**Kick-off: mobile bedside X-ray machine in the style of about 1920**

Medical museums and teaching collections want a bedside X-ray machine that looks like 1920 and works like one. It is for demonstration, never for patients. Buyers run it only in their own screened, interlocked room. It is a premium product, at 200 a year.

**The buyer supplies** the tube in its shield: 4 kg, 126 to 132 mm wide, with a 5 mm pin hole in each side. The tube takes up to 60 kV peak at 10 mA. Its filament takes up to 12 V and 4 A, through an E26 base. Filters are 50 × 80 × 1 mm.

**Supply:** a grounded 110 V, 60 Hz, 15 A outlet.

**Moving it**
- One person wheels it through a doorway 700 mm wide and 2,000 mm high.
- Mass 140 kg at most, without the tube.
- It stays upright on a 10 degree slope when stowed, and on 5 degrees with the tube at full reach.

**Aiming the tube**
- Height adjustable over 400 mm, reach over 300 mm, tilt over 80 degrees, swing over half a turn.
- It reaches 500 mm beyond the machine's side.
- Raising or lowering takes 80 N or less. The tube stays where it is left, even unlocked.
- Locked with 100 N at the hand, the height holds four times the weight of the moving parts and tube.

**Exposure**
- Tube voltage adjustable from 40 to 60 kV, with voltage and tube current shown.
- Tube current flows only while a foot presses, with 10 to 50 N. The foot control survives a 500 N stamp.

**Our shop** is a small wood and metal works. We make no electrical windings, and our plating tank takes nothing longer than a metre. The volume won't pay for moulds or press dies.

# The design

**What the brief comes down to**

The hard case is the tube at full reach. I allow 100 N at the end of the arm for tube, holder and a share of the rods. The holder hangs to one side of its swivel, which adds about 5.9 N m of twist. The same machine must pass a 700 mm door, so its wheels can't spread far. Electrically it needs 60 kV × 10 mA = 600 W, and 48 W for the filament, which the outlet can give: 110 V × 15 A = 1,650 W.

**Decisions**

1. **Cabinet in front, column behind.** The cabinet holds the transformer low down and puts the controls on a sloping top. The arm stows above it. A column rising through the cabinet would take the transformer's place and bring earthed metal between the high-voltage terminals.

2. **An iron base carries the column, not the joinery.** A cast tongue runs under the cabinet floor. Four M8 bolts pass through the tank's bottom plate and the 18 mm floor into it. Four countersunk screws under the tank hold the base while the tank is out.

3. **A counterweight inside the column.** Arm, head and tube weigh about 15.2 kg, or 149 N, so a clamp alone would leave the hand far above 80 N. A weight outside the column would have to swing with the arm. A steel bar 45 in diameter and 1,040 long weighs 13.0 kg, midway between the carriage with its tube and without (11.1 kg). About 20 N remains either way.

4. **The weight sets the column at 60 × 5 mm.** A 50 mm tube with the same wall and clearance would take only a 35 mm bar. That bar would be 1,040 × (45/35)² = 1,720 mm long, more than the 1,644 mm tube. Strength is no issue: 149 N at 880 mm gives 131 N m, and over 10,980 mm³ that is 12 MPa, or 36 if a screw hole triples it, against the 205 or so at which 304 stainless yields. The tube is too long to plate, so it is polished stainless steel.

5. **The rope's head turns with the arm.** The sheave's pitch radius is 20 mm. One fall hangs on the column's axis and the other 40 mm out, just clear of the arm's 76 mm collar. The head turns on a 6005 ball bearing, so the rope never wraps round the column. The 2 mm rope breaks at 2.2 kN, 17 times the weight's 127 N.

6. **Rollers in the arm's collars.** The overhang presses on the column at two points 185 mm apart: 100 N × 880 / 185 = 476 N each, before the arm's own weight. Plain collars at a friction of 0.15 would drag with 143 N. Bronze rollers of 28 mm on 6 mm pins bring that to 143 × 3/14 = 31 N. They are hollowed to bear along a line. Four small steel rollers opposite stop the arm rocking.

7. **Two rods for the reach.** A single 14 mm rod would need a key against the twist, loaded with 5.9 N m / 7 mm = 840 N. Two rods 108 mm apart take the same twist as 55 N up on one and down on the other. The worse rod then carries 105 N on a 404 mm overhang: 42.4 N m over 269 mm³ is 157 MPa, with 7 mm of sag. At 12 mm the sag would be almost 13. The rods run on needle rollers, and their yokes end the travel at both ends.

8. **Quadrant and holder.** The quadrant swivels under the front yoke. The holder tilts on a ring of brake lining, and a thumb nut locks it. Two upright cheeks take the shield between a fixed peg and a thumbscrew. Rails beneath take the filter, which two sprung balls hold.

9. **High voltage split about earth.** With one end earthed, the other would stand at 60 kV. Two secondary coils with their mid-point earthed put each terminal at 30 kV, within a stock 35 kV bushing. The milliammeter sits at the mid-point, near earth, where a panel meter is safe. Oil insulates and cools the coils in a welded steel tank. Live metal on the two terminals is about 255 mm apart.

10. **Leads on spring reels.** Slack leads at 30 kV could swing against the operator or the column. Three reels take up the slack, one for the anode and two for the filament. Each lead is 1,850 mm long and pays out 1,500. The 850 that can hang down to the plinth would not reach a tube raised and right out to the other side.

11. **Five taps ahead of the transformer.** A bought autotransformer gives 84 to 126 V. With 94 V as the lowest tap, the tube would get no less than 60 × 94/126 = 45 kV. The wiper's tip is 2 mm wide and the gap between studs 2.5, so it never joins two taps. The detent's notches meet, so the lever can't rest between studs.

12. **The foot switch breaks the primary.** A spring lifts a bridge 8 mm off two contacts. The contacts also stop the stroke, so a stamp goes through them to the floor.

**How the shop makes it**

- Cabinet: mahogany frames with stub tenons, and 6 mm plywood panels in grooves. Router work, varnished with the glue faces masked. The door has one hand slot, at its top, with a routed pocket glued behind it, as fingers could otherwise reach into the cabinet.
- Base, socket cap, arm, switch case: sand-cast iron with draft and machined seats. The thick roller lug, caster bosses and screw ribs need risers.
- Yokes, tilt arm, quadrant: cast or milled, then drilled.
- Holder plate, cheeks, brackets, scales: laser cut, folded where needed, with a bend radius of one thickness.
- Tank: cut, folded, welded oil-tight, then painted.
- Insulators, drums, rollers, posts, sheave: turned from bar.
- Control panel and tap plate: routed from phenolic laminate.
- Bought: transformer, autotransformer, meters, rheostat, breaker, casters, bearings, reel and disc springs, rope, cable fittings and screws.

**Order of assembly**

1. Glue the plinth and carcass and screw them together. Fit the front casters, then the base with its own.
2. Slide the closed tank in through the door opening, bolt it down and fill it with oil. Fit the autotransformer and terminal block.
3. Fit the tops, insulators and reels, then the wired control panel.
4. Clamp the column, fit the lower stop and slide on the arm.
5. Set the small rollers with a 0.05 mm feeler. Only then drill the arm through their brackets and pin them.
6. Press bearing and bush into the pulley head. Feed the rope's stud through, screw it into the weight, then fit the sheave.
7. Hoist head and weight together and lower them into the column. This needs a hook about 3.5 m up.
8. Clamp the arm and fasten the rope. Keep it clamped until rods and head are on, as the weight outpulls the bare arm.
9. Connect the foot switch, test, and close the door.

**Check against the brief**

| Target | Verdict |
|---|---|
| 700 × 2,000 door | Met: about 545 over the wheels swivelled outward, 1,778 high |
| 140 kg | To be weighed: about 121 estimated, with oil but without the parts that the model still lacks; one person's push to be tested |
| Upright on 10 and 5 degrees | To be tested: 13.8 and 5.6 estimated |
| Height 400 | Met: 442 between stops |
| Reach 300; 500 past the side | Met: 368; about 608 past the widest wheel position |
| Tilt 80, half-turn swing | Met: 91 degrees; all round once the head is raised clear of the reels, but with the leads on only the half turn in front of the column, as further back a lead would meet the column. Raised, right out to one side and swivelled outward, the shield is √(1,214² + 178² + 438²) = 1,300 mm from the opposite reel, and the tube's end a little more. The reel pays out 1,500 in 11 turns of 137 mm. With three turns wound ahead, that takes 14 of its spring's 15 |
| 80 N to raise | To be tested: 20 + 31 + 6 for the sheave + up to 12 for the reels = 69 N, and a few more for the arm's own overhang; lowering the tube takes less, as the 20 N then helps |
| Stays put unlocked | **Missed for the reach:** it has only the rolling friction of its rods, and the three reels can pull with 3 × 90 / 21.8 = 12 N. A sprung pad must brake the rods; its spring and its place have to be worked out. **Missed for the height, by estimate:** friction must exceed about 20 N without the tube, and up to 20 + 12 = 32 N with the tube raised, as the reels pull it down, but with rods in it gives only 31 × 512/880 + 6 = 24 N and a few more with the tube, and less without it. A pad on the column must add the rest. Raising leaves it at most 80 − 69 = 11 N, so its force and the counterweight have to be worked out together. To be tested: the tilt has an estimated 8.2 N m against 5.9 |
| Clamp holds four times the weight | To be tested: the paddle reaches 50 mm from its screw. One of 38 would hold about 555 N, so this one holds 555 × 50/38 = 730 N, against 4 × 149 = 596. That rests on a guessed friction, and a load on the arm must prove it |
| 40 to 60 kV | Not shown: the lowest tap gives 60 × 84/126 = 40 kV, but the transformer's 2 × 30 kV must be ordered as peak, since rms would put 60 × √2 = 85 kV on the tube. The half-wave without current runs higher still, and has to be worked out against the tube's 60 |
| Voltage and current shown | To be tested: tube current is read directly. The voltmeter measures the tap's 84 to 126 V, but its dial is marked in the tube's kilovolts at 10 mA: 126 V reads 60, and 84 V reads 60 × 84/126 = 40. At smaller currents the tube gets more, so a table for them comes with the machine. It must bar every tap that would then pass the tube's 60 kV. Dial and table must be calibrated on the first transformer |
| Tube current only under the foot, 10 to 50 N | **Missed if a contact welds**, until two contactors break the primary. To be tested: 12 to 31 N estimated; the spring opens the primary on release |
| 500 N stamp | Met if the contact bridge is cut from half-hard C260: 68 MPa, or 136 if its hole doubles it, against a yield of about 360 |
| Tube, shield, filter, outlet | Met: E26 socket, 12 V 4 A, 50 × 80 × 1, 110 V. **Missed for the shield:** the cheeks' nuts are 136.6 mm apart, so one of 126 can slide 10.6 and off its peg, which stands out only 4.3. A second thumbscrew, standing out 12.3, must replace the peg |
| Premium price | Not costed; parts, and the shop's hours for 200 a year, have to be worked out before release |

**What stays open**

- The wheels stay close to the cabinet's outline. With the arm right out, an estimated 45 to 55 N at head height tips the machine. It needs fold-out outriggers, with one key for them and for a catch on the rods: it leaves the outriggers only when they are down, and the catch only when the rods are in. The outriggers' length has to be worked out.
- Reels are bare at 30 kV, their leads are only thinly covered, and the earthed head can be lowered to them. For now only the buyer's interlocked room guards against this, with the operator outside its screen. The foot switch's cord is cut to reach there, to a length that the buyer gives with the order. An insulating hood sized for 30 kV must keep hands and head off the reels; its shape, the leads' way out of it and their distance from the earthed arm and head have to be worked out.
- The tilt friction is only estimated. A lining washer of 26 mm round the pivot acts at 9.05 mm and would hold about 6.2 N m against 5.9. The ring of 24 × 36 mm, on bosses as wide, acts at 15. If only half of the 6.2 comes from the lining, the ring makes it 3.1 × 15/9.05 + 3.1 = 8.2 N m. It must be tested with the reels pulling on the tube, and until then the thumb nut must be used.
- The foot switch has no snap action, so a slow foot draws a longer arc. Welded contacts would leave the tube on, so it must only switch two contactors in series in the primary, wired so that one stuck shut bars the next exposure. Their circuit and their place in the cabinet have to be worked out.

**Before release**

- The model that follows still lacks the outriggers with their key and catch, the pads on rods and column, the shield's second thumbscrew, the hood over the reels and the two contactors.
- Each of them holds up its release.

design.py (build123d, millimetres) builds the pieces and their assembly, and ends with product, the parts list, where each made piece names the folder of its shop programs. Its other words: bodies: what moves as one, the first standing still; joins: how the copies of a body hold; joints: a tree, each at 0 in the pose drawn; after: joints that move first; holds_by: the pair that keeps a setting, or hand, or load; stops: copies that meet at the end of a range; couples: gears, screws, belts and cables; followers: pushed along until they touch; springs: their two ends; cables: drawn only; order: each copy with the way it comes from, and how far; show: about six seconds of the product at work; comes_out: pulls right out; carries: the load of its use; yearly: how many are made in a year; spec: the ratings, loads, sizes and flows of such a product; tolerances: datums, sizes and fits that matter, by piece. Part 1 of 4:

FILE: design.py
"""Mobile bedside X-ray machine: mahogany cabinet, polished column, cast arm and tilting tube holder."""
from functools import cache
from math import acos, asin, cos, degrees, radians, sin, sqrt, tan

from build123d import *


CUT, KEEP = Mode.SUBTRACT, Mode.INTERSECT
ON_Z = (Align.CENTER, Align.CENTER, Align.MIN)
UP, DOWN, FRONT, BACK, NEAR, FAR = (0, 0, 1), (0, 0, -1), (-1, 0, 0), (1, 0, 0), (0, -1, 0), (0, 1, 0)
BOTH = (-1, 1)
PITCH = {2: 0.4, 3: 0.5, 4: 0.7, 5: 0.8, 6: 1, 8: 1.25, 10: 1.5, 12: 1.5, 20: 1.5}
CLEAR = {2: 2.4, 3: 3.4, 4: 4.5, 5: 5.5, 6: 6.6, 8: 9, 10: 11}
SUNK = 2.24  # head of an ISO 10642 screw, in diameters


def at(x, y, z, way=UP):
    """The place of a hole or screw whose mouth looks that way."""
    return Plane((x, y, z), z_dir=way).location


def copies(places, piece, lift=0):
    return [place * Pos(0, 0, lift) * piece for place in places]


def polar(radius, angle):
    return radius * cos(radians(angle)), radius * sin(radians(angle))


def under(places, depth):
    return [place * Pos(0, 0, -depth) for place in places]


# Cabinet
HALF_DEPTH, HALF_WIDTH, BOARD = 220, 205, 22
INSIDE, SIDE_Y = HALF_WIDTH - BOARD, HALF_WIDTH - BOARD / 2
CASTER_H, PLINTH_H, PLINTH_LIP, PLINTH_R = 96, 40, 26, 30
DECK = CASTER_H + PLINTH_H
MOULDING, MOULDING_R = ((2, 29), (13, PLINTH_H)), 8  # inset and height of each quarter round
WELL_X, WELL_Y, TONGUE, FLOOR_LIP, FLOOR_T = 183, 160, 12, 8, 18  # opening and floor of the plinth
FLOOR_TOP = CASTER_H + FLOOR_LIP + FLOOR_T
SLOPE, KNEE_X, KNEE_Z = 10, 90, 938
OPENING_X, OPENING_Z, CORNER_R = 150, (226, 823), 8
PLY, GROOVE_W, GROOVE_D, TENON, GLUE_GAP = 6, 6.2, 18, 17, 0.2  # grooves are cut that much wider than the sheet measures
BEAD_W = 7
BACK_X, BACK_T, BACK_GROOVE = 200, 12, 8
DOOR_X, DOOR_Y, DOOR_Z, DOOR_OPENING_Y, DOOR_OPENING_Z = -208, INSIDE - 1, (DECK + 1, 829), 134, (222, 779)
HAND_HOLD = 130, 22  # width and depth
FRONT_RAIL_Z, CLEAT_Y, CLEAT_W, CLEAT_L = 831, INSIDE - 13, 26, 80  # the tank passes between the short cleats
TOP_Y, TOP_FRONT, TOP_REAR, TOP_EDGE_R = 218, -328, 227, 12
SHELF_X, SHELF_W, SHELF_L, SHELF_T, SHELF_BEVEL = 146, 110, 380, 12, 4
BUSH_AT, BUSH_D = (-105, 180), 36
DOWEL_D, DOWEL_L = 8, 30
FRONT_CASTER, CASTER_PLATE_T = (-138, 198), 4
CASTER_PLATES = [Pos(FRONT_CASTER[0], s * FRONT_CASTER[1], CASTER_H) for s in BOTH]
CASTER_SCREWS = [at(x, y, -CASTER_PLATE_T, DOWN) for x in (-30, 30) for y in (-15, 15)]
SLOPED = Pos(KNEE_X, 0, KNEE_Z) * Rot(0, -SLOPE, 0)
SIDE = {s: Pos(0, s * SIDE_Y, 0) * Rot(90, 0, 0) for s in BOTH}
DOOR = Pos(DOOR_X, 0, 0) * Plane(x_dir=NEAR, z_dir=FRONT, origin=(0, 0, 0)).location
PLINTH_SCREW_X = (-40, 115)
SLOPE_DOWELS = [at(u, s * SIDE_Y, 0) for s in BOTH for u in (-215, -60)]
LEVEL_DOWELS = [at(x, s * SIDE_Y, KNEE_Z) for s in BOTH for x in (108, 134)]
RAIL_DOWELS = [at(DOOR_X + 1, s * INSIDE, FRONT_RAIL_Z + z, (0, -s, 0)) for s in BOTH for z in (14, 39)]
DOOR_SCREWS = [at(DOOR_X - BOARD / 2, s * CLEAT_Y, z, FRONT) for s in BOTH for z in (DOOR_Z[0] + 120, DOOR_Z[1] - 120)]
BREAKER = Pos(-90, SIDE_Y + PLY / 2, 760) * Rot(-90, 0, 0)  # in the far side, under the operator's left hand
BREAKER_SCREWS = [Pos(s * 28, 0, 3) for s in BOTH]

# Control panel, measured along the slope from the knee
PANEL = SLOPED * Pos(0, 0, BOARD)
PANEL_U, PANEL_Y, PANEL_T = (-284, -84), 178, 6
PANEL_SCREWS = [at(u, s * (PANEL_Y - 8), PANEL_T) for s in BOTH for u in (PANEL_U[0] + 8, PANEL_U[1] - 8)]
BIG_METER, SMALL_METER = (-103, 126, 10), (-216, 88, 6)  # place, flange, height
METER_CASE, METER_WINDOW, METER_FLANGE = 0.78, 0.72, 4
KNOB = Pos(-176, 125, PANEL_T)
BOSS_H, BOSS_SPIGOT, SHAFT_D, KNOB_BORE, KNOB_NECK = 14, 16, 6, 11, 9
RHEOSTAT_SCREWS = [Pos(0, s * 28, 1) for s in BOTH]
KNOB_SCREW = at(0, KNOB_NECK, BOSS_H + 3.5, FAR)
TAP_U, TAP_Y, SECTOR_R, SECTOR_T, SECTOR_ARC, TAP_DROP, TAP_SWING = -216, -133, 70, 10, 55, 56, 22
TAP = Pos(TAP_U, TAP_Y, -TAP_DROP) * Rot(90, 0, 0)
LEVER = TAP * Rot(0, 0, TAP_SWING)
TAP_GAP, TAP_PLATE_T, STUD_R, WIPER_T, POST_SPIGOT = 4, 16, 55, 0.5, 14
STUD_D, STUD_HEAD, STUD_SEAT, STUD_PROUD, STUD_TAIL = 6, 8, 2, 0.2, 5
DETENT_R, DETENT_PIN, NOTCH_D, NOTCH_PILOT = 30, 3.5, 5.9, 2  # the notches meet, so the lever can't rest between two studs
DETENT = at(0, DETENT_R, 0.5, DOWN)
DETENT_SEAT = at(0, DETENT_R, DETENT_PIN / sqrt(2) - NOTCH_D / 2, DOWN)
NOTCHES = [Pos(*polar(DETENT_R, 90 + k * TAP_SWING / 2)) for k in range(-2, 3)]
TAP_STUDS = [at(*polar(STUD_R, -90 + k * TAP_SWING / 2), TAP_GAP, DOWN) for k in (2, 1, 0, -1, -2)]
TAP_STOPS = [at(*polar(45, 90 + s * (SECTOR_ARC + TAP_SWING + degrees(asin(2.5 / 45)))), TAP_GAP + TAP_PLATE_T) for s in BOTH]
WIPER_SCREW = at(0, -17, WIPER_T)
STEM, STEM_H, STEM_D, STEM_SEAT = at(0, SECTOR_R, -SECTOR_T / 2, FAR), 8, 6, 14
TAP_SCALE = Pos(TAP_U, TAP_Y - TAP_GAP - TAP_PLATE_T / 2, PANEL_T)
SCALE_SCREWS = [Pos(s * 35, 0, 1) for s in BOTH]

# Terminals and reels
TERMINAL_Y, INSULATOR_H, SPIGOT_D, SPIGOT_L, SLEEVE_L, SLEEVE_BORE = 141, 54, 30, 64, 60, 30.2
TERMINAL_L, TERMINAL_BORE, BOOT_D, BOOT_SEAT, BOOT_L, LUG_SHEET = 175, 8.5, 32, 20, 70, 1
INSULATOR_SCREWS = [Pos(*polar(33.5, a), 14) for a in (-115, 5, 125)]
SLEEVE_SEAT = SPIGOT_L + 1 - SHELF_T - BOARD  # the spigot passes both boards and enters the sleeve
SHELF_Z = KNEE_Z + BOARD + SHELF_T
BALL_Z, BALL_FLATS, POST_THREAD = 38, 19, 9
CORE_HOLE = at(0, 11, 13, FAR)  # the second filament core comes up the hollow rod and out of the post here
REEL_L, REEL_Y, REEL_T, STRAP_T, REEL_BACK = 76, 40, 1.5, 3, -10
DRUM_D, DRUM_Z, CAVITY_D, CAVITY_Z, ARBOR_D, CORE_D = 52, (-9.7, 7), 34, -6.7, 6, 10
INNER_HOOK, OUTER_HOOK = at(CORE_D / 2, 0, 0, BACK), at(-21, 0, 0, FRONT)
COVER_SCREWS = [at(0, s * 19, DRUM_Z[1] + REEL_T) for s in BOTH]
BRUSH_T, BRUSH_LEG = 0.3, 12
BAR_T, BAR_STUDS = 6, ((0, 0), (35, 31))
BALL = {s: Pos(SHELF_X, s * TERMINAL_Y, SHELF_Z + INSULATOR_H + BALL_Z) for s in BOTH}
BAR = BALL[1] * Pos(0, BALL_FLATS / 2 + BAR_T, 0) * Rot(90, 0, 0)
REELS = [BALL[-1] * Pos(0, -BALL_FLATS / 2, 0) * Rot(0, 0, 180) * Rot(0, 60, 0),
         *[BALL[1] * Pos(x, BALL_FLATS / 2 + BAR_T, z) * Rot(0, lean, 0) for (x, z), lean in zip(BAR_STUDS, (-130, -45))]]
DRUMS = [reel * Pos(0, REEL_Y, 0) for reel in REELS]
EYES = [(reel * Pos(0, REEL_L, 0)).position for reel in REELS]
HOOK = Pos(EYES[0].X, EYES[0].Y, 766)
HOOK_WIRE, HOOK_SEAT, HOOK_R, HOOK_LEGS, HOOK_BENDS = 2, 10, 5, (26, 4, 4), (140, -100)
SOCKET = at(174, 250, 1020, (-0.85, 0.3, -0.4))
BEAD_AT = Pos(187, 245, 1062)
OVER_BEAD = BEAD_AT * Pos(0, 0, 24)

# Oil tank and what stands on the floor
# The tank holds transformer oil to 25 below its lid, poured in and siphoned out through the breather's hole; the oil is not drawn
TANK_X, TANK_W, TANK_L, TANK_H, TANK_T, PLATE_T, LID_T, RIM_W, RIM_T, GASKET_T = 45, 180, 300, 260, 2, 4, 8, 18, 10, 2.4
TANK = Pos(TANK_X, 0, FLOOR_TOP + PLATE_T)
LID = TANK * Pos(0, 0, TANK_H + RIM_T + GASKET_T)
BASE_Y = 35
BASE_BOLTS = [(x, s * BASE_Y) for x in (-80, 165) for s in BOTH]
BASE_SCREWS = [at(x, s * BASE_Y, FLOOR_TOP - 0.5) for x in (-35, 120) for s in BOTH]  # sunk under the tank, they hold the base while the tank is out
BASE_PADS = BASE_BOLTS + [(screw.position.X, screw.position.Y) for screw in BASE_SCREWS]
EARTH_STUD, LID_EARTH, BASE_EARTH, EARTH_HOLE = at(-125, -75, 0), at(-(TANK_W + RIM_W) / 2, -50, LID_T), at(-85, 0, CASTER_H - 18, DOWN), (-112, -10)
LID_SCREWS = [(s * (TANK_W + RIM_W) / 2, y) for s in BOTH for y in (-110, 0, 110)]
LID_SCREWS += [(0, s * (TANK_L + RIM_W) / 2) for s in BOTH]
CORE_T, ANGLE, ANGLE_T = 50, 40, 4
BUSHINGS, BUSHING_ENDS = [at(0, s * 122, LID_T) for s in BOTH], (-70, 70)
CLAMP_AT = Pos(CORE_T / 2, 0) * Rot(180, 0, 0)
CORE_BOLTS = [at(CORE_T / 2 + ANGLE_T, y, -25, BACK) for y in (-80, 80)]
GLANDS, FILLER = [at(-76, y, LID_T) for y in range(-75, 76, 30)], at(76, 0, LID_T)
AUTO, BLOCK, SADDLE = [Pos(-140, y, FLOOR_TOP) for y in (75, -46, -120)]
AUTO_SCREWS = [Pos(x, y, 3) for x in (-25, 25) for y in (-55, 55)]
BLOCK_SCREWS, SADDLE_SCREWS = [Pos(0, s * 48, 4) for s in BOTH], [Pos(s * 26, 0, 3) for s in BOTH]

# Stand
HEIGHT, COLUMN_X, COLUMN_D, COLUMN_WALL = 1778, 324, 60, 5  # the wall carries the stops' threads
STAND = Pos(COLUMN_X, 0, 0)
SOCKET_Z, SOCKET_R, SPLIT, LUG_Y, LUG_T = (68, 163), 43, 1, 65, 18
REAR_CASTER, CASTER_BOSS_H, WHEEL_D, TRAIL = (-20, 160), 58, 84, 32
CASTERS = [plate * Rot(0, 0, s * 75) for plate, s in zip(CASTER_PLATES, BOTH)]
CASTERS += [STAND * Pos(REAR_CASTER[0], s * REAR_CASTER[1], CASTER_H) * Rot(0, 0, 72) for s in BOTH]
AXLE = Pos(TRAIL, 0, WHEEL_D / 2 - CASTER_H)
CAP_SCREWS = [at(LUG_T - 2, s * 52, z, BACK) for s in BOTH for z in (106, 142)]
COLUMN_PIN = at(-COLUMN_D / 2, 0, 87, BACK)  # the column hangs on it
COLUMN_TOP, HEAD_BUSH_L = 1712, 20  # the tube ends at a hairline seam under the pulley head
COLUMN_STOPS = [at(*polar(COLUMN_D / 2, 100), z, (*polar(1, 100), 0)) for z in (COLUMN_TOP - HEAD_BUSH_L / 2, 1033)]  # the upper one also holds the head bush
TOP_HOLE = at(*polar(COLUMN_D / 2, -54), 1768, (*polar(1, -54), 0))

# Counterweight, in the column; its rope comes down the far side from a head that swings with the arm
BEARING_Z, BEARING_BORE, BEARING_D, BEARING_W, SKIRT_Z, SKIRT_BORE = COLUMN_TOP + 3.5, 25, 47, 12, COLUMN_TOP + 0.5, 56
ROPE_D, ROPE_R, ROPE_BORE, SHEAVE_D, SHEAVE_Z, SHEAVE_SLOT, EAR_X, EAR_Y = 2, 20, 10, 44, 1755, 11, 14, 9
SHEAVE, SLOT_FLOOR, EAR_FLOOR, RELIEF_D, RELIEF_H = at(0, ROPE_R, SHEAVE_Z, BACK), SHEAVE_Z - SHEAVE_D / 2 - 1, SHEAVE_Z - 6, 40, 1.5
WINDOW_Y = 18  # so far each way the slot is open down to the bearing (a sealed one, 2RS), for a forked anvil on its inner ring
WEIGHT_D, WEIGHT_L, WEIGHT_TOP = 45, 1040, 1440  # 13 kg, half way between the carriage without and with its tube
WEIGHT = STAND * Pos(0, 0, WEIGHT_TOP)

# Arm, from the column's axis at the height of the rods
ROD_Z, ROD_Y, ROD_D, ROD_BORE, REACH, NOSE_X = 1422, 54, 14, 14.1, 512, -485
ARM = STAND * Pos(0, 0, ROD_Z)
ARM_TOP, ARM_FOOT, COLLAR_H, COLLAR_D, COLLAR_BORE, BAR_HALF, STOCK = 33, -184, 31, 76, 60.4, 9, 3.5
NOSE_Z, CROWN_X, WING_X, WING_Y, WING_Z, GUIDE_R = -37, -128, -400, 40, 8, 17
TRACK_D, TRACK_W, NOTCH_Y = 16, 12, ROD_Y - ROD_D / 2 - 0.3  # each rod runs over a roller at the nose and under one in its guide
TRACK_Z, NOTCH_Z = (ROD_D + TRACK_D) / 2, (-27, ROD_D / 2 + 0.3)
NOSE_AXLES = [at(NOSE_X + 9, s * NOTCH_Y, -TRACK_Z, (0, s, 0)) for s in BOTH]
ROPE_SCREW = Pos(0, COLLAR_D / 2, 22) * Rot(-90, 0, 0)
ROLLER_D, ROLLER_BORE, ROLLER_SLOT, ROLLER_LUG, HOLLOW_R, STEADY_W = 28, 6.1, 11, 14, 30.3, 7.5
ROLLERS = [at(s * (COLUMN_D + ROLLER_D) / 2, 0, z, NEAR) for s, z in ((1, 17), (-1, -168))]
BRACKET_T, BRACKET_SCREW_X, STEADY_D, STEADY_ANGLE, STEADY_Z = 3, 46, 20, 50, 12
BRACKETS = [Pos(0, 0, ARM_TOP) * Rot(0, 0, 180), Pos(0, 0, ARM_FOOT) * Rot(180, 0, 0)]
BRACKET_SCREW, BRACKET_HOLE = at(BRACKET_SCREW_X, 0, BRACKET_T), 6  # the bracket shifts 0.5 each way on its screw until it is pinned
BRACKET_PINS = [BRACKET_SCREW * Pos(0, s * 8) for s in BOTH]  # the arm is drilled through the bracket, with the rollers set to the column
STEADIES = [Rot(0, 0, s * STEADY_ANGLE) * at((COLUMN_D + STEADY_D + 0.1) / 2, -s * 4, STEADY_Z, (0, s, 0)) for s in BOTH]
CLAMP_X, CLAMP_Z, CLAMP_LUG, SHOE_X, SHOE_Y, SHOE_W, SHOE_H, SHOE_SLOT = -48, -37, 11, -80, -22, 16, 20, 6.5
HANDLE_L, PADDLE_SEAT, POST_L, POST_HEAD, POST_TONGUE, POST_HOLE = 46, 8, 35, 18, 6.2, 10.2
SHOE_POST = Pos(SHOE_X, -CLAMP_LUG, CLAMP_Z) * Rot(90, 0, 0)
HANDLE = Pos(CLAMP_X, SHOE_Y - SHOE_W / 2, CLAMP_Z) * Rot(90, 0, 0) * Rot(0, 0, -22)  # its end by the column points down, clear of the yoke pins as they are driven
ANCHOR, ANCHOR_SCREW = at(-98, 0, ARM_TOP), at(-119, 0, ARM_TOP)
INDEX = Pos(-356, -BAR_HALF, 15) * Rot(90, 0, 0)
INDEX_SCREWS = [Pos(s * 7, 0, 1.5) for s in BOTH]
GUIDES = [Pos(WING_X, s * ROD_Y, 0) * Rot(0, 0, turn) for s, turn in zip(BOTH, (0, 180))]
GUIDE_FACE, GUIDE_BACK, GUIDE_BORE, GUIDE_HOLE, GUIDE_SLOT_Z = -13, 8, 14.4, 5.1, 5
GUIDE_SCREW, ROD_LOCK = at(0, GUIDE_FACE, TRACK_Z, NEAR), at(0, GUIDE_FACE, 0, NEAR)
YOKE_BOSS, FRONT_BOSS_X, REAR_BOSS_X, YOKE_Z = 24, (-3, REACH + NOSE_X), (-15, 11), (-41.5, -31)
RODS = [Pos(0, s * ROD_Y) * Rot(s * 45, 0, 0) for s in BOTH]
FRONT_PIN_X, REAR_PIN_X, PIN_D = (6, 18), (-8, 4), 3
FRONT_PINS, REAR_PINS = [[rod * at(x, 0, -YOKE_BOSS / 2, DOWN) for rod in RODS for x in xs] for xs in (FRONT_PIN_X, REAR_PIN_X)]
ROD_HOLES = [at(x, 0, ROD_D / 2) for x in (*[x - REACH for x in FRONT_PIN_X], *REAR_PIN_X)]
APEX_SCREW = at(-92, 0, 56, FRONT)
ROD_TRAVEL = REAR_BOSS_X[0] - WING_X - GUIDE_R
SWIVEL = ARM * Pos(-REACH, 0, 0)

# Head, from the tilt pivot; angles count from upright toward the far side
PIVOT_DROP, QUADRANT_R, QUADRANT_ARC, QUADRANT_T, BAND_W, STUD_ANGLE, TILT, TILT_UP = 176, 96, (-26, 111), 8, 20, 30, 7, 29
SHOULDER_D, SHOULDER_L, SPRING_GAP, FRICTION_T, TILT_SLOT, TILT_PEG = 10, 13, 2.5, 1, 7, 5
HEAD = SWIVEL * Pos(0, 0, -PIVOT_DROP)
LINING = 24, 36  # bore and width of the tilt's friction ring; the bosses on both sides are as wide
HOLDER = HEAD * Rot(-TILT, 0, 0)
TILT_BOSS_X, TILT_BOSS_D, PEG_R = (QUADRANT_T / 2, 22), 22, QUADRANT_R + 7
PEG_ANGLE = STUD_ANGLE + TILT + TILT_UP + degrees(acos((PEG_R ** 2 + QUADRANT_R ** 2 - (TILT_BOSS_D + TILT_PEG) ** 2 / 4) / (2 * PEG_R * QUADRANT_R)))
TILT_STUD = at(TILT_BOSS_X[1], *polar(QUADRANT_R, 90 - STUD_ANGLE), BACK)
TRAY_DROP, TRAY_T, TRAY_D, TRAY_AT = 33, 6, 165, (11, -108)
TRAY = Pos(*TRAY_AT, -TRAY_DROP)
TRAY_SCREWS = [at(19, s * 8, -TRAY_DROP - TRAY_T, DOWN) for s in BOTH]
CHEEK_T, CHEEK_Y, CHEEK_R, CHEEK_SLOT_Z, CHEEK_ARC = 3, 70, 170, 44, 21
CHEEKS = [Rot(0, 0, turn) * Pos(0, CHEEK_Y, 0) for turn in (180, 0)]
CHEEK_SCREWS = [at(s * 18, -10, CHEEK_T) for s in BOTH]
CHEEK_FACE = Pos(0, 2 * CHEEK_T, 2 * CHEEK_T) * Rot(90, 0, 0) * Rot(0, 180, 0)
SHIELD_LOCK = at(0, 28, 0)  # a shield 126 to 132 wide is pinned here, by the thumbscrew and a peg opposite, in nuts welded inside the cheeks
THUMB_L, THUMB_OUT = 20, 8

RAILS = [Rot(0, 0, turn) * Pos(0, 0, -TRAY_T) for turn in (0, 180)]
RAIL_SCREWS = [at(32, s * 28, TRAY_T) for s in BOTH]
FILTER_CATCHES, FILTER_STOP = [at(s * 23, -38, -TRAY_T, DOWN) for s in BOTH], at(0, 42, 0)  # for a filter 50 x 80 x 1

# Foot switch, from the middle of its rear face
FOOT = Pos(-339, -206, 0) * Rot(0, 0, 4)
SOLE_T, CASE_W, CASE_L, NOSE_W, NOSE_L, CASE_WALL, CASE_H, NOSE_H = 5, 94, 140, 58, 235, 5, 84, 48
PLUNGER_Y, PLUNGER_D, BLOCK_H, POCKET, STUD_H, STROKE, CARRIER_Z, BRIDGE_T, BRIDGE_BORE, PLUNGER_THREAD = 36, 10, 24, 12, 5, 8, 60, 3, 8.5, 12
BRIDGE_Z = SOLE_T + BLOCK_H + LUG_SHEET + STUD_H + STROKE
CONTACTS = [Pos(s * 20, PLUNGER_Y, SOLE_T + BLOCK_H) * Rot(0, 0, s * 90) for s in BOTH]
SOLE_SCREWS = [at(x, y, 0, DOWN) for x, y in ((-35, 75), (35, 75), (0, NOSE_L - 12))]
CONTACT_SCREWS = [at(s * 29, PLUNGER_Y, 0, DOWN) for s in BOTH]
GRIP_Y = 13.5  # the cord is clamped to the sole here
GRIP_SCREWS = [at(s * 12, GRIP_Y, 0, DOWN) for s in BOTH]
CORD_HOLE, TREAD, SOLE_EARTH = at(0, 0, 22, NEAR), at(0, NOSE_L - NOSE_W / 2, NOSE_H), at(-15, 95, SOLE_T)
SPRING_D, SPRING_WIRE, SPRING_Z = 12, 1.2, (SOLE_T + BLOCK_H - POCKET, BRIDGE_Z)

def outline(*corners):
    """A face from its corners, each (x, y) or (x, y, radius)."""
    with BuildSketch() as face:
        Polygon(*[c[:2] for c in corners])
        for x, y, radius in (c for c in corners if len(c) == 3):
            fillet(face.vertices().sort_by_distance((x, y, 0))[0], radius)
    return face.sketch


def mirrored(*corners):
    """A face from the corners of its right half."""
    return outline(*corners, *[(-c[0], *c[1:]) for c in reversed(corners)])


def span(x0, x1, y0, y1, radius=0):
    with BuildSketch() as face, Locations(((x0 + x1) / 2, (y0 + y1) / 2)):
        if radius:
            RectangleRounded(x1 - x0, y1 - y0, radius)
        else:
            Rectangle(x1 - x0, y1 - y0)
    return face.sketch


def disc(d, x=0, y=0):
    with BuildSketch() as face, Locations((x, y)):
        Circle(d / 2)
    return face.sketch


def pad(face, start, end, plane=Plane.XY, mode=Mode.ADD, taper=0):
    """Extrudes a face on a plane from one level to another, with draft if it is cast."""
    root = Plane(plane.offset(start).origin, z_dir=plane.z_dir * (end - start))
    body = extrude(plane.offset(start) * face, abs(end - start), dir=root.z_dir, mode=Mode.PRIVATE)
    if taper:
        body = body.solid().draft([f for f in body.faces() if abs(f.normal_at().dot(root.z_dir)) < 0.5], root, taper)
    add(body, mode=mode)


def spin(*corners, mode=Mode.ADD):
    """Revolves a profile of (radius, z) corners about z."""
    revolve(Plane.XZ * outline(*corners), Axis.Z, mode=mode)


def turned(*corners):
    with BuildPart() as part:
        spin(*corners)
    return part.part


def barrel(place, d, start, end, mode=Mode.ADD):
    """A cylinder along the z of a place."""
    with Locations(*[p * Pos(0, 0, min(start, end)) for p in (place if isinstance(place, list) else [place])]):
        Cylinder(d / 2, abs(end - start), align=ON_Z, mode=mode)


def drill(places, d, depth, sink=0):
    """Plain holes, countersunk at 90 degrees to the diameter sink."""
    mouth = [(d / 2, (d - sink) / 2), (sink / 2 + 2, 2)] if sink else [(d / 2, 2)]
    with Locations(*places):
        add(turned((0, 2), (0, -depth), (d / 2, -depth), *mouth), mode=CUT)


def tap(places, d, depth):
    """Threads of that depth, drilled three pitches deeper."""
    core, end = round(d - PITCH[d] + 0.01, 1) / 2, -depth - 3 * PITCH[d]
    with Locations(*places):
        add(turned((0, 2), (0, end), (core, end), (core, -depth), (d / 2, -depth), (d / 2, 2)), mode=CUT)


def stem(d, length, z=0, way=-1):
    """Corners of a threaded stem, from its tip to its shoulder at z."""
    pitch, r = PITCH[d], d / 2
    root, relief = r - 0.75 * pitch, max(1.6 * pitch, 1.3)
    return [(x, z + way * h) for x, h in ((0, length), (root, length), (r, length - 0.75 * pitch), (r, relief), (root, relief), (root, 0))]


def flange(face, width, t, angle=90, radius=None):
    """A bend that starts on the x axis toward +y, and the flat face beyond it."""
    hinge = Axis((0, 0, t + (radius or t)), (1, 0, 0))
    with BuildPart() as part:
        pad(face, 0, t, Plane((Pos(hinge.position) * Rot(angle, 0, 0) * Pos(-hinge.position))))
        revolve(Plane.XZ * span(-width / 2, width / 2, 0, t), hinge, angle)
    return part.part


def arc_slot(radius, start, end, width):
    """A round-ended band about the origin, between two angles from +y toward +x."""
    with BuildSketch() as face:
        SlotArc(Edge.make_circle(radius, start_angle=90 - end, end_angle=90 - start), width)
    return face.sketch


def blended(casting, radius=2):
    """The casting with its inside corners filleted."""
    sides = {}
    for face in casting.faces():
        for edge in face.edges():
            sides.setdefault(edge, []).append(face.normal_at(edge @ 0.5))
    corners = [(edge, *normals) for edge, normals in sides.items() if len(normals) == 2 and normals[0].dot(normals[1]) < 0.97]
    return casting.fillet(radius, [edge for edge, a, b in corners if casting.is_inside(edge @ 0.5 + (a - b).normalized() * 0.2 + (a + b) * 0.01)])


def ticks(places, length):
    """Engraved marks in a face at z = 1."""
    with Locations(*[place * Pos(0, 0, 1) for place in places]):
        Box(0.3, length, 0.6, mode=CUT)


# ---- Cabinet

@cache
def plinth():
    """The moulded frame that the four rails make up, grooved for the floor."""
    x, y = HALF_DEPTH + PLINTH_LIP, HALF_WIDTH + PLINTH_LIP
    with BuildPart() as part:
        pad(span(-x, x, -y, y, PLINTH_R), 0, FLOOR_T)
        for inset, height in MOULDING:
            pad(span(inset - x, x - inset, inset - y, y - inset, PLINTH_R - inset), 0, height)
            fillet(part.edges().group_by(Axis.Z)[-1], MOULDING_R)
    return part.part


def make_plinth_end():
    with BuildPart() as part:
        add(plinth())
        split(bisect_by=Plane.YZ.offset(WELL_X))
        pad(span(WELL_X, WELL_X + TONGUE, -250, 250), FLOOR_LIP, FLOOR_LIP + FLOOR_T + GLUE_GAP, mode=CUT)
    return part.part


def make_plinth_side(side):
    band = sorted((side * WELL_Y, side * 250))
    with BuildPart() as part:
        pad(span(-WELL_X, WELL_X, *band), 0, PLINTH_H)
        pad(span(0.5 - WELL_X - TONGUE, WELL_X + TONGUE - 0.5, *band), FLOOR_LIP, FLOOR_LIP + FLOOR_T)
        add(plinth(), mode=KEEP)
        pad(span(-250, 250, -WELL_Y - TONGUE, WELL_Y + TONGUE), FLOOR_LIP, FLOOR_LIP + FLOOR_T + GLUE_GAP, mode=CUT)
        drill(under([Pos(FRONT_CASTER[0], side * FRONT_CASTER[1]) * screw for screw in CASTER_SCREWS], CASTER_PLATE_T), 3.5, 28)
        drill([at(x, side * SIDE_Y, 0, DOWN) for x in PLINTH_SCREW_X], CLEAR[5], PLINTH_H, sink=10)
    return part.part


def make_floor():
    x, y = WELL_X + TONGUE - 0.5, WELL_Y + TONGUE - 0.5
    with BuildPart() as part:
        pad(span(-x, x, -y, y), FLOOR_TOP - FLOOR_T, FLOOR_TOP)
        drill([at(*hole, FLOOR_TOP) for hole in [*BASE_BOLTS, EARTH_HOLE]] + under([TANK * EARTH_STUD], PLATE_T), 10, FLOOR_T)
        drill(BASE_SCREWS, CLEAR[8], FLOOR_T, sink=8 * SUNK)
        for unit, screws in ((AUTO, AUTO_SCREWS), (BLOCK, BLOCK_SCREWS), (SADDLE, SADDLE_SCREWS)):
            drill([unit * Pos(s.position.X, s.position.Y) for s in screws], 2.8, 14)
    return part.part


def slope_z(x):
    return KNEE_Z - (KNEE_X - x) * tan(radians(SLOPE))


def framing(face, opening, tenons=None):
    """A stile or rail with its stub tenons, grooved along the opening for the panel."""
    pad(face, -BOARD / 2, BOARD / 2)
    if tenons:
        pad(tenons, -PLY / 2, PLY / 2)
    x0, x1, y0, y1 = opening
    pad(span(x0 - GROOVE_D, x1 + GROOVE_D, y0 - GROOVE_D, y1 + GROOVE_D), -GROOVE_W / 2, GROOVE_W / 2, mode=CUT)


def make_front_stile(side):
    with BuildPart() as part:
        framing(outline((-HALF_DEPTH, DECK), (-OPENING_X, DECK), (-OPENING_X, slope_z(-OPENING_X)), (-HALF_DEPTH, slope_z(-HALF_DEPTH))),
                (-OPENING_X, OPENING_X, 0, KNEE_Z))
        fillet(part.edges().filter_by(Axis.Y).group_by(Axis.X)[0].sort_by(Axis.Z, reverse=side < 0)[0], CORNER_R)
        drill([SIDE[side].inverse() * dowel for dowel in RAIL_DOWELS if dowel.position.Y * side > 0], DOWEL_D, DOWEL_L / 2 + 1)
    return part.part


def make_rear_stile():
    with BuildPart() as part:
        framing(span(OPENING_X, HALF_DEPTH, DECK, KNEE_Z), (-OPENING_X, OPENING_X, 0, KNEE_Z))
        fillet(part.edges().filter_by(Axis.Y).group_by(Axis.X)[-1].sort_by(Axis.Z)[-1], CORNER_R)
        pad(span(BACK_X - GLUE_GAP, BACK_X + BACK_T, DECK, KNEE_Z), -BOARD / 2, BACK_GROOVE - BOARD / 2, mode=CUT)
    return part.part


def make_top_rail():
    def edge(x):
        return outline((-x, OPENING_Z[1]), (x, OPENING_Z[1]), (x, KNEE_Z), (KNEE_X, KNEE_Z), (-x, slope_z(-x)))
    with BuildPart() as part:
        framing(edge(OPENING_X), (-OPENING_X, OPENING_X, *OPENING_Z), edge(OPENING_X + TENON))
        drill([SIDE[-1].inverse() * dowel for dowel in [SLOPED * d for d in SLOPE_DOWELS[:2]] + LEVEL_DOWELS[:2]], DOWEL_D, DOWEL_L / 2 + 1)
    return part.part


def make_bottom_rail(side):
    with BuildPart() as part:
        framing(span(-OPENING_X, OPENING_X, DECK, OPENING_Z[0]), (-OPENING_X, OPENING_X, *OPENING_Z),
                span(-OPENING_X - TENON, OPENING_X + TENON, DECK, OPENING_Z[0]))
        drill([at(x, DECK, 0, NEAR) for x in PLINTH_SCREW_X], 3.5, 33)
        if side < 0:
            drill([at(*BUSH_AT, BOARD / 2)], BUSH_D + 0.2, BOARD)
    return part.part


def make_panel(half, heights):
    with BuildPart() as part:
        pad(span(-half - TENON, half + TENON, heights[0] - TENON, heights[1] + TENON), -PLY / 2, PLY / 2)
    return part.part


def make_breaker_panel():
    with BuildPart() as part:
        add(make_panel(OPENING_X, OPENING_Z))
        place = SIDE[1].inverse() * BREAKER
        drill([place], 37, PLY)
        drill(under([place * screw for screw in BREAKER_SCREWS], 3), CLEAR[3], PLY)
    return part.part


BEAD_SECTION = ((0, 0), (BEAD_W, 0), (BEAD_W, 2), (2, (BOARD - PLY) / 2 - 1), (0, (BOARD - PLY) / 2 - 1))


def make_bead(length):
    with BuildPart() as part:
        pad(outline(*BEAD_SECTION), -length / 2, length / 2, Plane.YZ)
        pad(mirrored((length / 2, 0), (length / 2 - 10, 10)), 0, BOARD, mode=KEEP)
    return part.part


def bead_places(frames, half, heights):
    """The level beads, and the upright ones."""
    return ([f * Pos(0, z, PLY / 2) * Rot(0, 0, turn) for f in frames for z, turn in zip(heights, (0, 180))],
            [f * Pos(s * half, sum(heights) / 2, PLY / 2) * Rot(0, 0, s * 90) for f in frames for s in BOTH])


def make_back():
    y = INSIDE + BACK_GROOVE - 0.3
    with BuildPart() as part:
        pad(span(-y, y, DECK, KNEE_Z), BACK_X, BACK_X + BACK_T, Plane.YZ)
    return part.part


FRONT_RAIL_SECTION = [(x, FRONT_RAIL_Z) for x in (DOOR_X - BOARD / 2, DOOR_X + BOARD / 2)]
FRONT_RAIL_SECTION += [(x, slope_z(x)) for x, _ in reversed(FRONT_RAIL_SECTION)]


def make_front_rail():
    with BuildPart() as part:
        pad(outline(*FRONT_RAIL_SECTION), -INSIDE, INSIDE, Plane.XZ)
        drill([dowel * Rot(180, 0, 0) for dowel in RAIL_DOWELS], DOWEL_D, DOWEL_L / 2 + 1)
    return part.part


def make_cleat():
    with BuildPart() as part:
        pad(span(0, BOARD, -CLEAT_W / 2, CLEAT_W / 2), -CLEAT_L / 2, CLEAT_L / 2)
        drill([at(0, 0, 0, FRONT)], 2.8, BOARD)
    return part.part


def make_door_stile():
    with BuildPart() as part:
        framing(span(DOOR_OPENING_Y, DOOR_Y, *DOOR_Z), (-DOOR_OPENING_Y, DOOR_OPENING_Y, *DOOR_Z))
        drill([DOOR.inverse() * screw for screw in DOOR_SCREWS[:2]], CLEAR[4], BOARD, sink=8)
    return part.part


def make_door_rail(inner, outer, notch=0, deep=0):
    """A rail between two heights; the top one has a hand hold in its outer edge."""
    heights = sorted((inner, outer))
    with BuildPart() as part:
        framing(span(-DOOR_OPENING_Y, DOOR_OPENING_Y, *heights), (-DOOR_OPENING_Y, DOOR_OPENING_Y, *DOOR_OPENING_Z),
                span(-DOOR_OPENING_Y - TENON, DOOR_OPENING_Y + TENON, *heights))
        if notch:
            pad(span(-notch / 2, notch / 2, outer - 30, outer + 30, 25).moved(Pos(0, 30 - deep)), -BOARD, BOARD, mode=CUT)
    return part.part


def make_finger_guard():
    """A routed pocket that closes the hand hold from behind."""
    half, top = HAND_HOLD[0] / 2, DOOR_Z[1]
    with BuildPart() as part:
        pad(span(-half - 10, half + 10, top - 46, top), -1.5 * BOARD, -BOARD / 2)
        pad(span(-half, half, top - 39, top - 4, 8), 5 - 1.5 * BOARD, 0, mode=CUT)
    return part.part


def make_sloping_top():
    with BuildPart() as part:
        pad(outline((TOP_FRONT, -TOP_Y, 16), (20, -TOP_Y), (20, TOP_Y), (TOP_FRONT, TOP_Y, 16)), 0, BOARD)
        fillet(part.edges().group_by(Axis.Z)[-1].sort_by(Axis.X)[:-1], TOP_EDGE_R)
        split(bisect_by=Plane((0, 0, 0), z_dir=(-cos(radians(SLOPE)), 0, sin(radians(SLOPE)))))
        pad(span(PANEL_U[0] + 5, PANEL_U[1] - 11, -160, 160, 25) + disc(BIG_METER[1], BIG_METER[0]), 0, BOARD, mode=CUT)
        drill([dowel * Rot(180, 0, 0) for dowel in SLOPE_DOWELS], DOWEL_D, DOWEL_L / 2 + 1)
        drill([Pos(0, 0, BOARD - PANEL_T) * screw for screw in PANEL_SCREWS], 2.8, 16)
    return part.part


def terminal_holes(z, depth):
    drill([at(SHELF_X, s * TERMINAL_Y, z) for s in BOTH], SPIGOT_D + 0.5, depth)


def make_level_top():
    with BuildPart() as part:
        pad(outline((KNEE_X, -TOP_Y), (TOP_REAR, -TOP_Y, 16), (TOP_REAR, TOP_Y, 16), (KNEE_X, TOP_Y)), KNEE_Z, KNEE_Z + BOARD)
        fillet(part.edges().group_by(Axis.Z)[-1].sort_by(Axis.X)[1:], TOP_EDGE_R)
        terminal_holes(KNEE_Z + BOARD, BOARD)
        drill([dowel * Rot(180, 0, 0) for dowel in LEVEL_DOWELS], DOWEL_D, DOWEL_L / 2 + 1)
    return part.part


def make_terminal_board():
    with BuildPart() as part:
        pad(span(SHELF_X - SHELF_W / 2, SHELF_X + SHELF_W / 2, -SHELF_L / 2, SHELF_L / 2), SHELF_Z - SHELF_T, SHELF_Z)
        chamfer(part.edges().group_by(Axis.Z)[-1], SHELF_BEVEL)
        terminal_holes(SHELF_Z, SHELF_T)
        drill([at(SHELF_X + screw.position.X, s * TERMINAL_Y + screw.position.Y, SHELF_Z) for s in BOTH for screw in INSULATOR_SCREWS], 2.1, SHELF_T)
    return part.part


# ---- Controls

def meter_screws(meter):
    u, d, _ = meter
    return [Pos(u, 0, PANEL_T + METER_FLANGE) * Pos(*polar(d / 2 - 3.5, a)) for a in (60, 180, 300)]


def make_control_panel():
    with BuildPart() as part:
        with BuildSketch() as plan:
            add(span(*PANEL_U, -PANEL_Y, PANEL_Y, 6))
            with Locations((BIG_METER[0], 0)):
                Circle(70)
            fillet([v for v in plan.vertices() if abs(v.X - PANEL_U[1]) < 0.1 and abs(v.Y) < 100], 20)
        extrude(amount=PANEL_T)
        fillet(part.edges().group_by(Axis.Z)[-1], 2)
        for meter in (BIG_METER, SMALL_METER):
            drill([at(meter[0], 0, PANEL_T)], round(METER_CASE * meter[1]) + 1, PANEL_T)
            tap(under(meter_screws(meter), METER_FLANGE), 3, PANEL_T)
        pad(span(TAP_U - 46, TAP_U + 46, TAP_Y - 0.5, TAP_Y + SECTOR_T + 0.5, 3.5), 0, PANEL_T, mode=CUT)
        drill([KNOB], BOSS_SPIGOT, PANEL_T)
        drill(under([KNOB * s for s in RHEOSTAT_SCREWS] + [TAP_SCALE * s for s in SCALE_SCREWS], 1), CLEAR[3], PANEL_T)
        drill(PANEL_SCREWS, CLEAR[4], PANEL_T, sink=8)
    return part.part


def make_knob_boss():
    with BuildPart() as part:
        spin((3.3, 0.5 - PANEL_T), (BOSS_SPIGOT / 2 - 0.05, 0.5 - PANEL_T), (BOSS_SPIGOT / 2 - 0.05, 0), (17, 0), (17, 1.5), (12.5, 5, 5), (11, BOSS_H, 2), (3.3, BOSS_H))
    return part.part


def make_knob():
    z = BOSS_H + 0.5
    with BuildPart() as part:
        spin((0, z), (KNOB_NECK, z), (KNOB_NECK, z + 6), (21.5, z + 6, 1.5), (21.5, z + 16, 2), (0, z + 16))
        drill([at(0, 0, z, DOWN)], SHAFT_D + 0.1, KNOB_BORE)
        barrel(KNOB_SCREW, 3, 1, -7, CUT)
    return part.part


def make_dial_tab():
    with BuildPart() as part:
        pad(mirrored((1.5, -10), (9, 0, 3), (1.5, 11)), 0, 1)
        drill([Pos(0, 0, 1)], CLEAR[3], 1)
    return part.part


def make_tap_scale():
    with BuildPart() as part:
        pad(span(-42, 42, -9, 9, 2), 0, 1)
        drill(SCALE_SCREWS, CLEAR[3], 1)
        ticks([Pos((TAP_DROP + PANEL_T) * tan(radians(k * TAP_SWING / 2)), 3) for k in range(-2, 3)], 9)
    return part.part


def make_tap_plate():
    with BuildPart() as part:
        pad(mirrored((32, -66, 10), (56, 8, 20), (45, TAP_DROP)), TAP_GAP, TAP_GAP + TAP_PLATE_T)
        drill([at(0, 0, TAP_GAP + TAP_PLATE_T)], POST_SPIGOT, TAP_PLATE_T)
        drill(TAP_STOPS, 5, TAP_PLATE_T)
        drill(TAP_STUDS, STUD_D, TAP_PLATE_T)
        drill(TAP_STUDS, STUD_HEAD + 0.1, STUD_SEAT)
        tap([at(0, DETENT_R, TAP_GAP + TAP_PLATE_T)], 8, TAP_PLATE_T)
        tap([TAP.inverse() * TAP_SCALE * s for s in under(SCALE_SCREWS, PANEL_T + 1)], 3, 11)
    return part.part


def make_tap_post():  # knurled into the plate
    r, end = POST_SPIGOT / 2 + 0.03, TAP_GAP + TAP_PLATE_T
    with BuildPart() as part:
        spin((0, WIPER_T), (9, WIPER_T), (9, TAP_GAP), (r, TAP_GAP), (r, end - 0.5), (r - 0.5, end), (0, end))
        tap([at(0, 0, end)], 8, end)
    return part.part


def make_tap_stud():  # knurled into the plate as far as its head, with a tail to solder to
    r = STUD_D / 2 + 0.03
    with BuildPart() as part:
        spin((0, -TAP_PLATE_T - STUD_TAIL), (1.5, -TAP_PLATE_T - STUD_TAIL), (1.5, -TAP_PLATE_T), (r - 0.5, -TAP_PLATE_T), (r, 0.5 - TAP_PLATE_T),
             (r, -STUD_SEAT), (STUD_HEAD / 2, -STUD_SEAT), (STUD_HEAD / 2, -STUD_PROUD), (STUD_HEAD / 2 - 2 * STUD_PROUD, STUD_PROUD), (0, STUD_PROUD))
    return part.part

def make_sector():
    with BuildPart() as part:
        with BuildSketch(Plane.XY.offset(-SECTOR_T)) as plan:
            Circle(SECTOR_R)
            add(outline((0, 0), polar(200, 90 - SECTOR_ARC), polar(200, 90 + SECTOR_ARC)), mode=KEEP)
            add(span(-12, 12, -24, 20, 11))
            fillet([v for v in plan.vertices() if 11 < abs(v.X) < 13 and 0 < v.Y < 9], 6)
        extrude(amount=SECTOR_T)
        drill([Pos()], SHOULDER_D, SECTOR_T)
        tap(under([WIPER_SCREW], WIPER_T), 3, SECTOR_T)
        drill([STEM], STEM_D, STEM_SEAT + 1)
        drill(NOTCHES, NOTCH_PILOT, 3, sink=NOTCH_D)
    return part.part


def make_wiper():
    """Its tip is narrower than the land between two studs, so it never shorts two taps."""
    root, leg, radius = 24, STUD_R - 24, 2
    with BuildPart() as part:
        pad(mirrored((6, -root), (6, -14), (11, -8, 4), (11, 11, 9)), 0, WIPER_T)
        with Locations(Pos(0, -root) * Rot(0, 0, 180)):
            add(flange(mirrored((6, 0), (6, 3), (1, leg)), 12, WIPER_T, degrees(asin((TAP_GAP - STUD_PROUD - WIPER_T) / leg)), radius))
        drill([Pos(0, 0, WIPER_T)], SHOULDER_D + 0.3, WIPER_T)
        drill([WIPER_SCREW], CLEAR[3], WIPER_T)
    return part.part


def make_lever_stem():
    with BuildPart() as part:
        barrel(Pos(), STEM_D - 0.1, -STEM_SEAT, STEM_H + STEM_SEAT)
        barrel(Pos(), 8, 0, STEM_H)
    return part.part


def make_lever_grip():
    with BuildPart() as part:
        pad(mirrored((7, 0), (7, 11, 5), (21, 13, 3.2), (21, 20, 3.2)), -6, 6, Plane.XZ)
        fillet(part.faces().filter_by(Axis.Y).edges(), 2)
        drill([at(0, 0, 0, DOWN)], STEM_D, STEM_SEAT + 1)
    return part.part

def make_pivot_screw():
    """A shoulder screw with a tommy hole; its shoulder seats at z = 0."""
    r = SHOULDER_D / 2 - 0.03
    with BuildPart() as part:
        spin(*stem(8, 10), (r - 0.3, 0), (r, 0.3), (r, SHOULDER_L), (10, SHOULDER_L), (10, SHOULDER_L + 11), (9, SHOULDER_L + 12), (0, SHOULDER_L + 12))
        drill([at(10, 0, SHOULDER_L + 6, BACK)], 4, 20)
    return part.part


# ---- Terminals and reels

def make_insulator():
    r, bore = SPIGOT_D / 2, TERMINAL_BORE / 2
    with BuildPart() as part:
        spin((bore, -SPIGOT_L), (r, -SPIGOT_L), (r, 0), (39, 0, 3), (39, 13, 7), (23, 18.5, 3), (23, 24.7, 3), (32, 28, 1.6), (19, 33.5, 3), (19, 39.5, 3),
             (26.5, 43, 1.6), (14.5, 49, 4), (14.5, INSULATOR_H, 1), (bore, INSULATOR_H))
        drill(under(INSULATOR_SCREWS, -2), CLEAR[3], 16, sink=10)
    return part.part


def make_sleeve():
    bore, seat = TERMINAL_BORE / 2, BOOT_D / 2
    with BuildPart() as part:
        spin((bore, -SLEEVE_L), (seat - 2, -SLEEVE_L), (seat, 2 - SLEEVE_L), (seat, BOOT_SEAT - SLEEVE_L), (20, BOOT_SEAT - SLEEVE_L), (20, 0),
             (SLEEVE_BORE / 2, 0), (SLEEVE_BORE / 2, -SLEEVE_SEAT), (bore, -SLEEVE_SEAT))
    return part.part


def make_ball_post():
    with BuildPart() as part:
        with BuildSketch(Plane.XZ) as profile:
            add(outline((0, 0), (11, 0), (11, 18, 3), (5, 20, 3), (5, BALL_Z), (0, BALL_Z)))
            with Locations((0, BALL_Z)):
                Circle(11)
            split(bisect_by=Plane.YZ)
            fillet([v for v in profile.vertices() if abs(v.X - 5) < 0.1 and v.Y > 25], 3)
        revolve(axis=Axis.Z)
        for s in BOTH:
            pad(span(-15, 15, *sorted((s * BALL_FLATS / 2, s * 15))), BALL_Z - 8, BALL_Z + 12, mode=CUT)
        drill([at(0, BALL_FLATS / 2, BALL_Z, FAR)], CLEAR[5], BALL_FLATS)
        tap([at(0, 0, 0, DOWN)], 8, POST_THREAD + 2)
        drill([CORE_HOLE], 3, 11)
    return part.part


def make_cathode_bar():
    with BuildPart() as part:
        with BuildSketch():
            SlotArc(Edge.make_line(*BAR_STUDS), 16)
        extrude(amount=BAR_T)
        drill([at(*hole, BAR_T) for hole in BAR_STUDS], CLEAR[5], BAR_T)
    return part.part


def make_reel_bracket():
    """A strip with an ear for the stud and an eye for the lead; the stud's axis is y."""
    z, bend = REEL_BACK - STRAP_T, 2 * STRAP_T
    ear = mirrored((7, 0), (7, 7 - z - bend, 6))
    with BuildPart() as part:
        pad(span(-7, 7, bend, REEL_L - bend), z, REEL_BACK)
        with Locations(Pos(0, REEL_L - bend, z), Pos(0, bend, z) * Rot(0, 0, 180)):
            add(flange(ear, 14, STRAP_T))
        drill([at(0, 0, 0, NEAR)], CLEAR[5], STRAP_T)
        drill([at(0, REEL_L, 0, FAR)], 4, STRAP_T, sink=6.5)
        drill([at(0, REEL_Y, REEL_BACK)], CLEAR[4], STRAP_T)
    return part.part


def make_drum():
    low, high = DRUM_Z
    with BuildPart() as part:
        spin((ARBOR_D / 2, low), (DRUM_D / 2, low), (DRUM_D / 2, low + REEL_T), (21, low + 3), (21, high),
             (CAVITY_D / 2, high), (CAVITY_D / 2, CAVITY_Z), (ARBOR_D / 2, CAVITY_Z))
        tap(under(COVER_SCREWS, REEL_T), 2, 5)
        drill([OUTER_HOOK], 2, 5)
    return part.part


def make_drum_cover():
    with BuildPart() as part:
        barrel(Pos(), DRUM_D, DRUM_Z[1], DRUM_Z[1] + REEL_T)
        drill([at(0, 0, DRUM_Z[1] + REEL_T)], ARBOR_D + 0.3, REEL_T)
        drill(COVER_SCREWS, CLEAR[2], REEL_T)
    return part.part


def make_arbor():
    r, low, high = ARBOR_D / 2 - 0.03, CAVITY_Z + 0.2, DRUM_Z[1] - 0.5
    with BuildPart() as part:
        spin(*stem(4, 7, REEL_BACK), (r - 0.3, REEL_BACK), (r, REEL_BACK + 0.3), (r, low), (CORE_D / 2, low), (CORE_D / 2, high), (r, high), (r, high + 4), (0, high + 4))
        drill([INNER_HOOK], 2, 5)
    return part.part


def make_reel_brush():
    """Clamped under the arbor's nut; its two fingers carry the filament current to the back of the drum."""
    rise = DRUM_Z[0] - REEL_BACK + STRAP_T
    with BuildPart() as part:
        pad(mirrored((2, -8), (4.5, -4), (4.5, 4), (2, 8)), 0, BRUSH_T)
        with Locations(*[Rot(0, 0, turn) * Pos(0, 8) for turn in (0, 180)]):
            add(flange(span(-2, 2, 0, BRUSH_LEG), 4, BRUSH_T, degrees(asin(rise / BRUSH_LEG)), 1))
        drill([Pos(0, 0, BRUSH_T)], CLEAR[4], BRUSH_T)
    return part.part


def make_lead_tip():
    with BuildPart() as part:
        spin((0, -24), (1.5, -24), (3.5, -19), (3.5, 0, 1), (0, 0))
        drill([Pos()], HOOK_WIRE + 0.1, HOOK_SEAT)
    return part.part


def make_lead_hook():
    with BuildPart() as part:
        with BuildLine(Plane.XZ):
            path = Line((0, -HOOK_SEAT), (0, HOOK_LEGS[0] - HOOK_SEAT))
            for leg, bend in zip(HOOK_LEGS[1:], HOOK_BENDS):
                path = JernArc(path @ 1, path % 1, HOOK_R, -bend)
                path = Line(path @ 1, path @ 1 + (path % 1) * leg)
        with BuildSketch(Plane.XY.offset(-HOOK_SEAT)):
            Circle(HOOK_WIRE / 2)
        sweep()
    return part.part


# ---- Oil tank

def tank_plan(grow, radius):
    return span(-TANK_W / 2 - grow, TANK_W / 2 + grow, -TANK_L / 2 - grow, TANK_L / 2 + grow, radius)


def make_tank_bottom():
    with BuildPart() as part:
        pad(span(-140, 136, -156, 156, 8), -PLATE_T, 0)
        drill([at(x - TANK_X, y, 0) for x, y in BASE_BOLTS], 10, PLATE_T)
        tap([EARTH_STUD], 4, PLATE_T)
    return part.part


def make_tank_wall():
    """A long side and an end, lying on the long side."""
    with BuildPart() as part:
        pad(span(-TANK_H / 2, TANK_H / 2, -TANK_L / 2, TANK_L / 2 - 2 * TANK_T), 0, TANK_T)
        with Locations((0, TANK_L / 2 - 2 * TANK_T)):
            add(flange(span(-TANK_H / 2, TANK_H / 2, 0, TANK_W - 3 * TANK_T), TANK_H, TANK_T))
    return part.part


def make_tank_rim():
    with BuildPart() as part:
        pad(tank_plan(RIM_W, 10) - tank_plan(-TANK_T, 3), 0, RIM_T)
        tap([at(*screw, RIM_T) for screw in LID_SCREWS], 6, RIM_T)
    return part.part


def make_gasket():
    """Nitrile-bonded cork of 3, squeezed by a fifth."""
    with BuildPart() as part:
        pad(tank_plan(RIM_W, 10) - tank_plan(-TANK_T, 3), -GASKET_T, 3 - GASKET_T)
        drill([at(*screw, 0) for screw in LID_SCREWS], 7, 3)
    return part.part


def make_tank_lid():
    with BuildPart() as part:
        pad(tank_plan(RIM_W, 10), 0, LID_T)
        drill([at(*screw, LID_T) for screw in LID_SCREWS], 7, LID_T)
        tap(BUSHINGS, 20, LID_T)
        tap(GLANDS, 12, LID_T)
        tap([FILLER], 10, LID_T)
        tap([LID_EARTH], 4, LID_T)  # over the middle of the gasket
    return part.part


def make_core_clamp():
    with BuildPart() as part:
        pad(outline((0, 0), (ANGLE, 0), (ANGLE, ANGLE_T), (ANGLE_T, ANGLE_T), (ANGLE_T, ANGLE), (0, ANGLE)), -95, 95, Plane.XZ)
        drill([CLAMP_AT.inverse() * bolt for bolt in CORE_BOLTS], CLEAR[8], ANGLE_T)
    return part.part
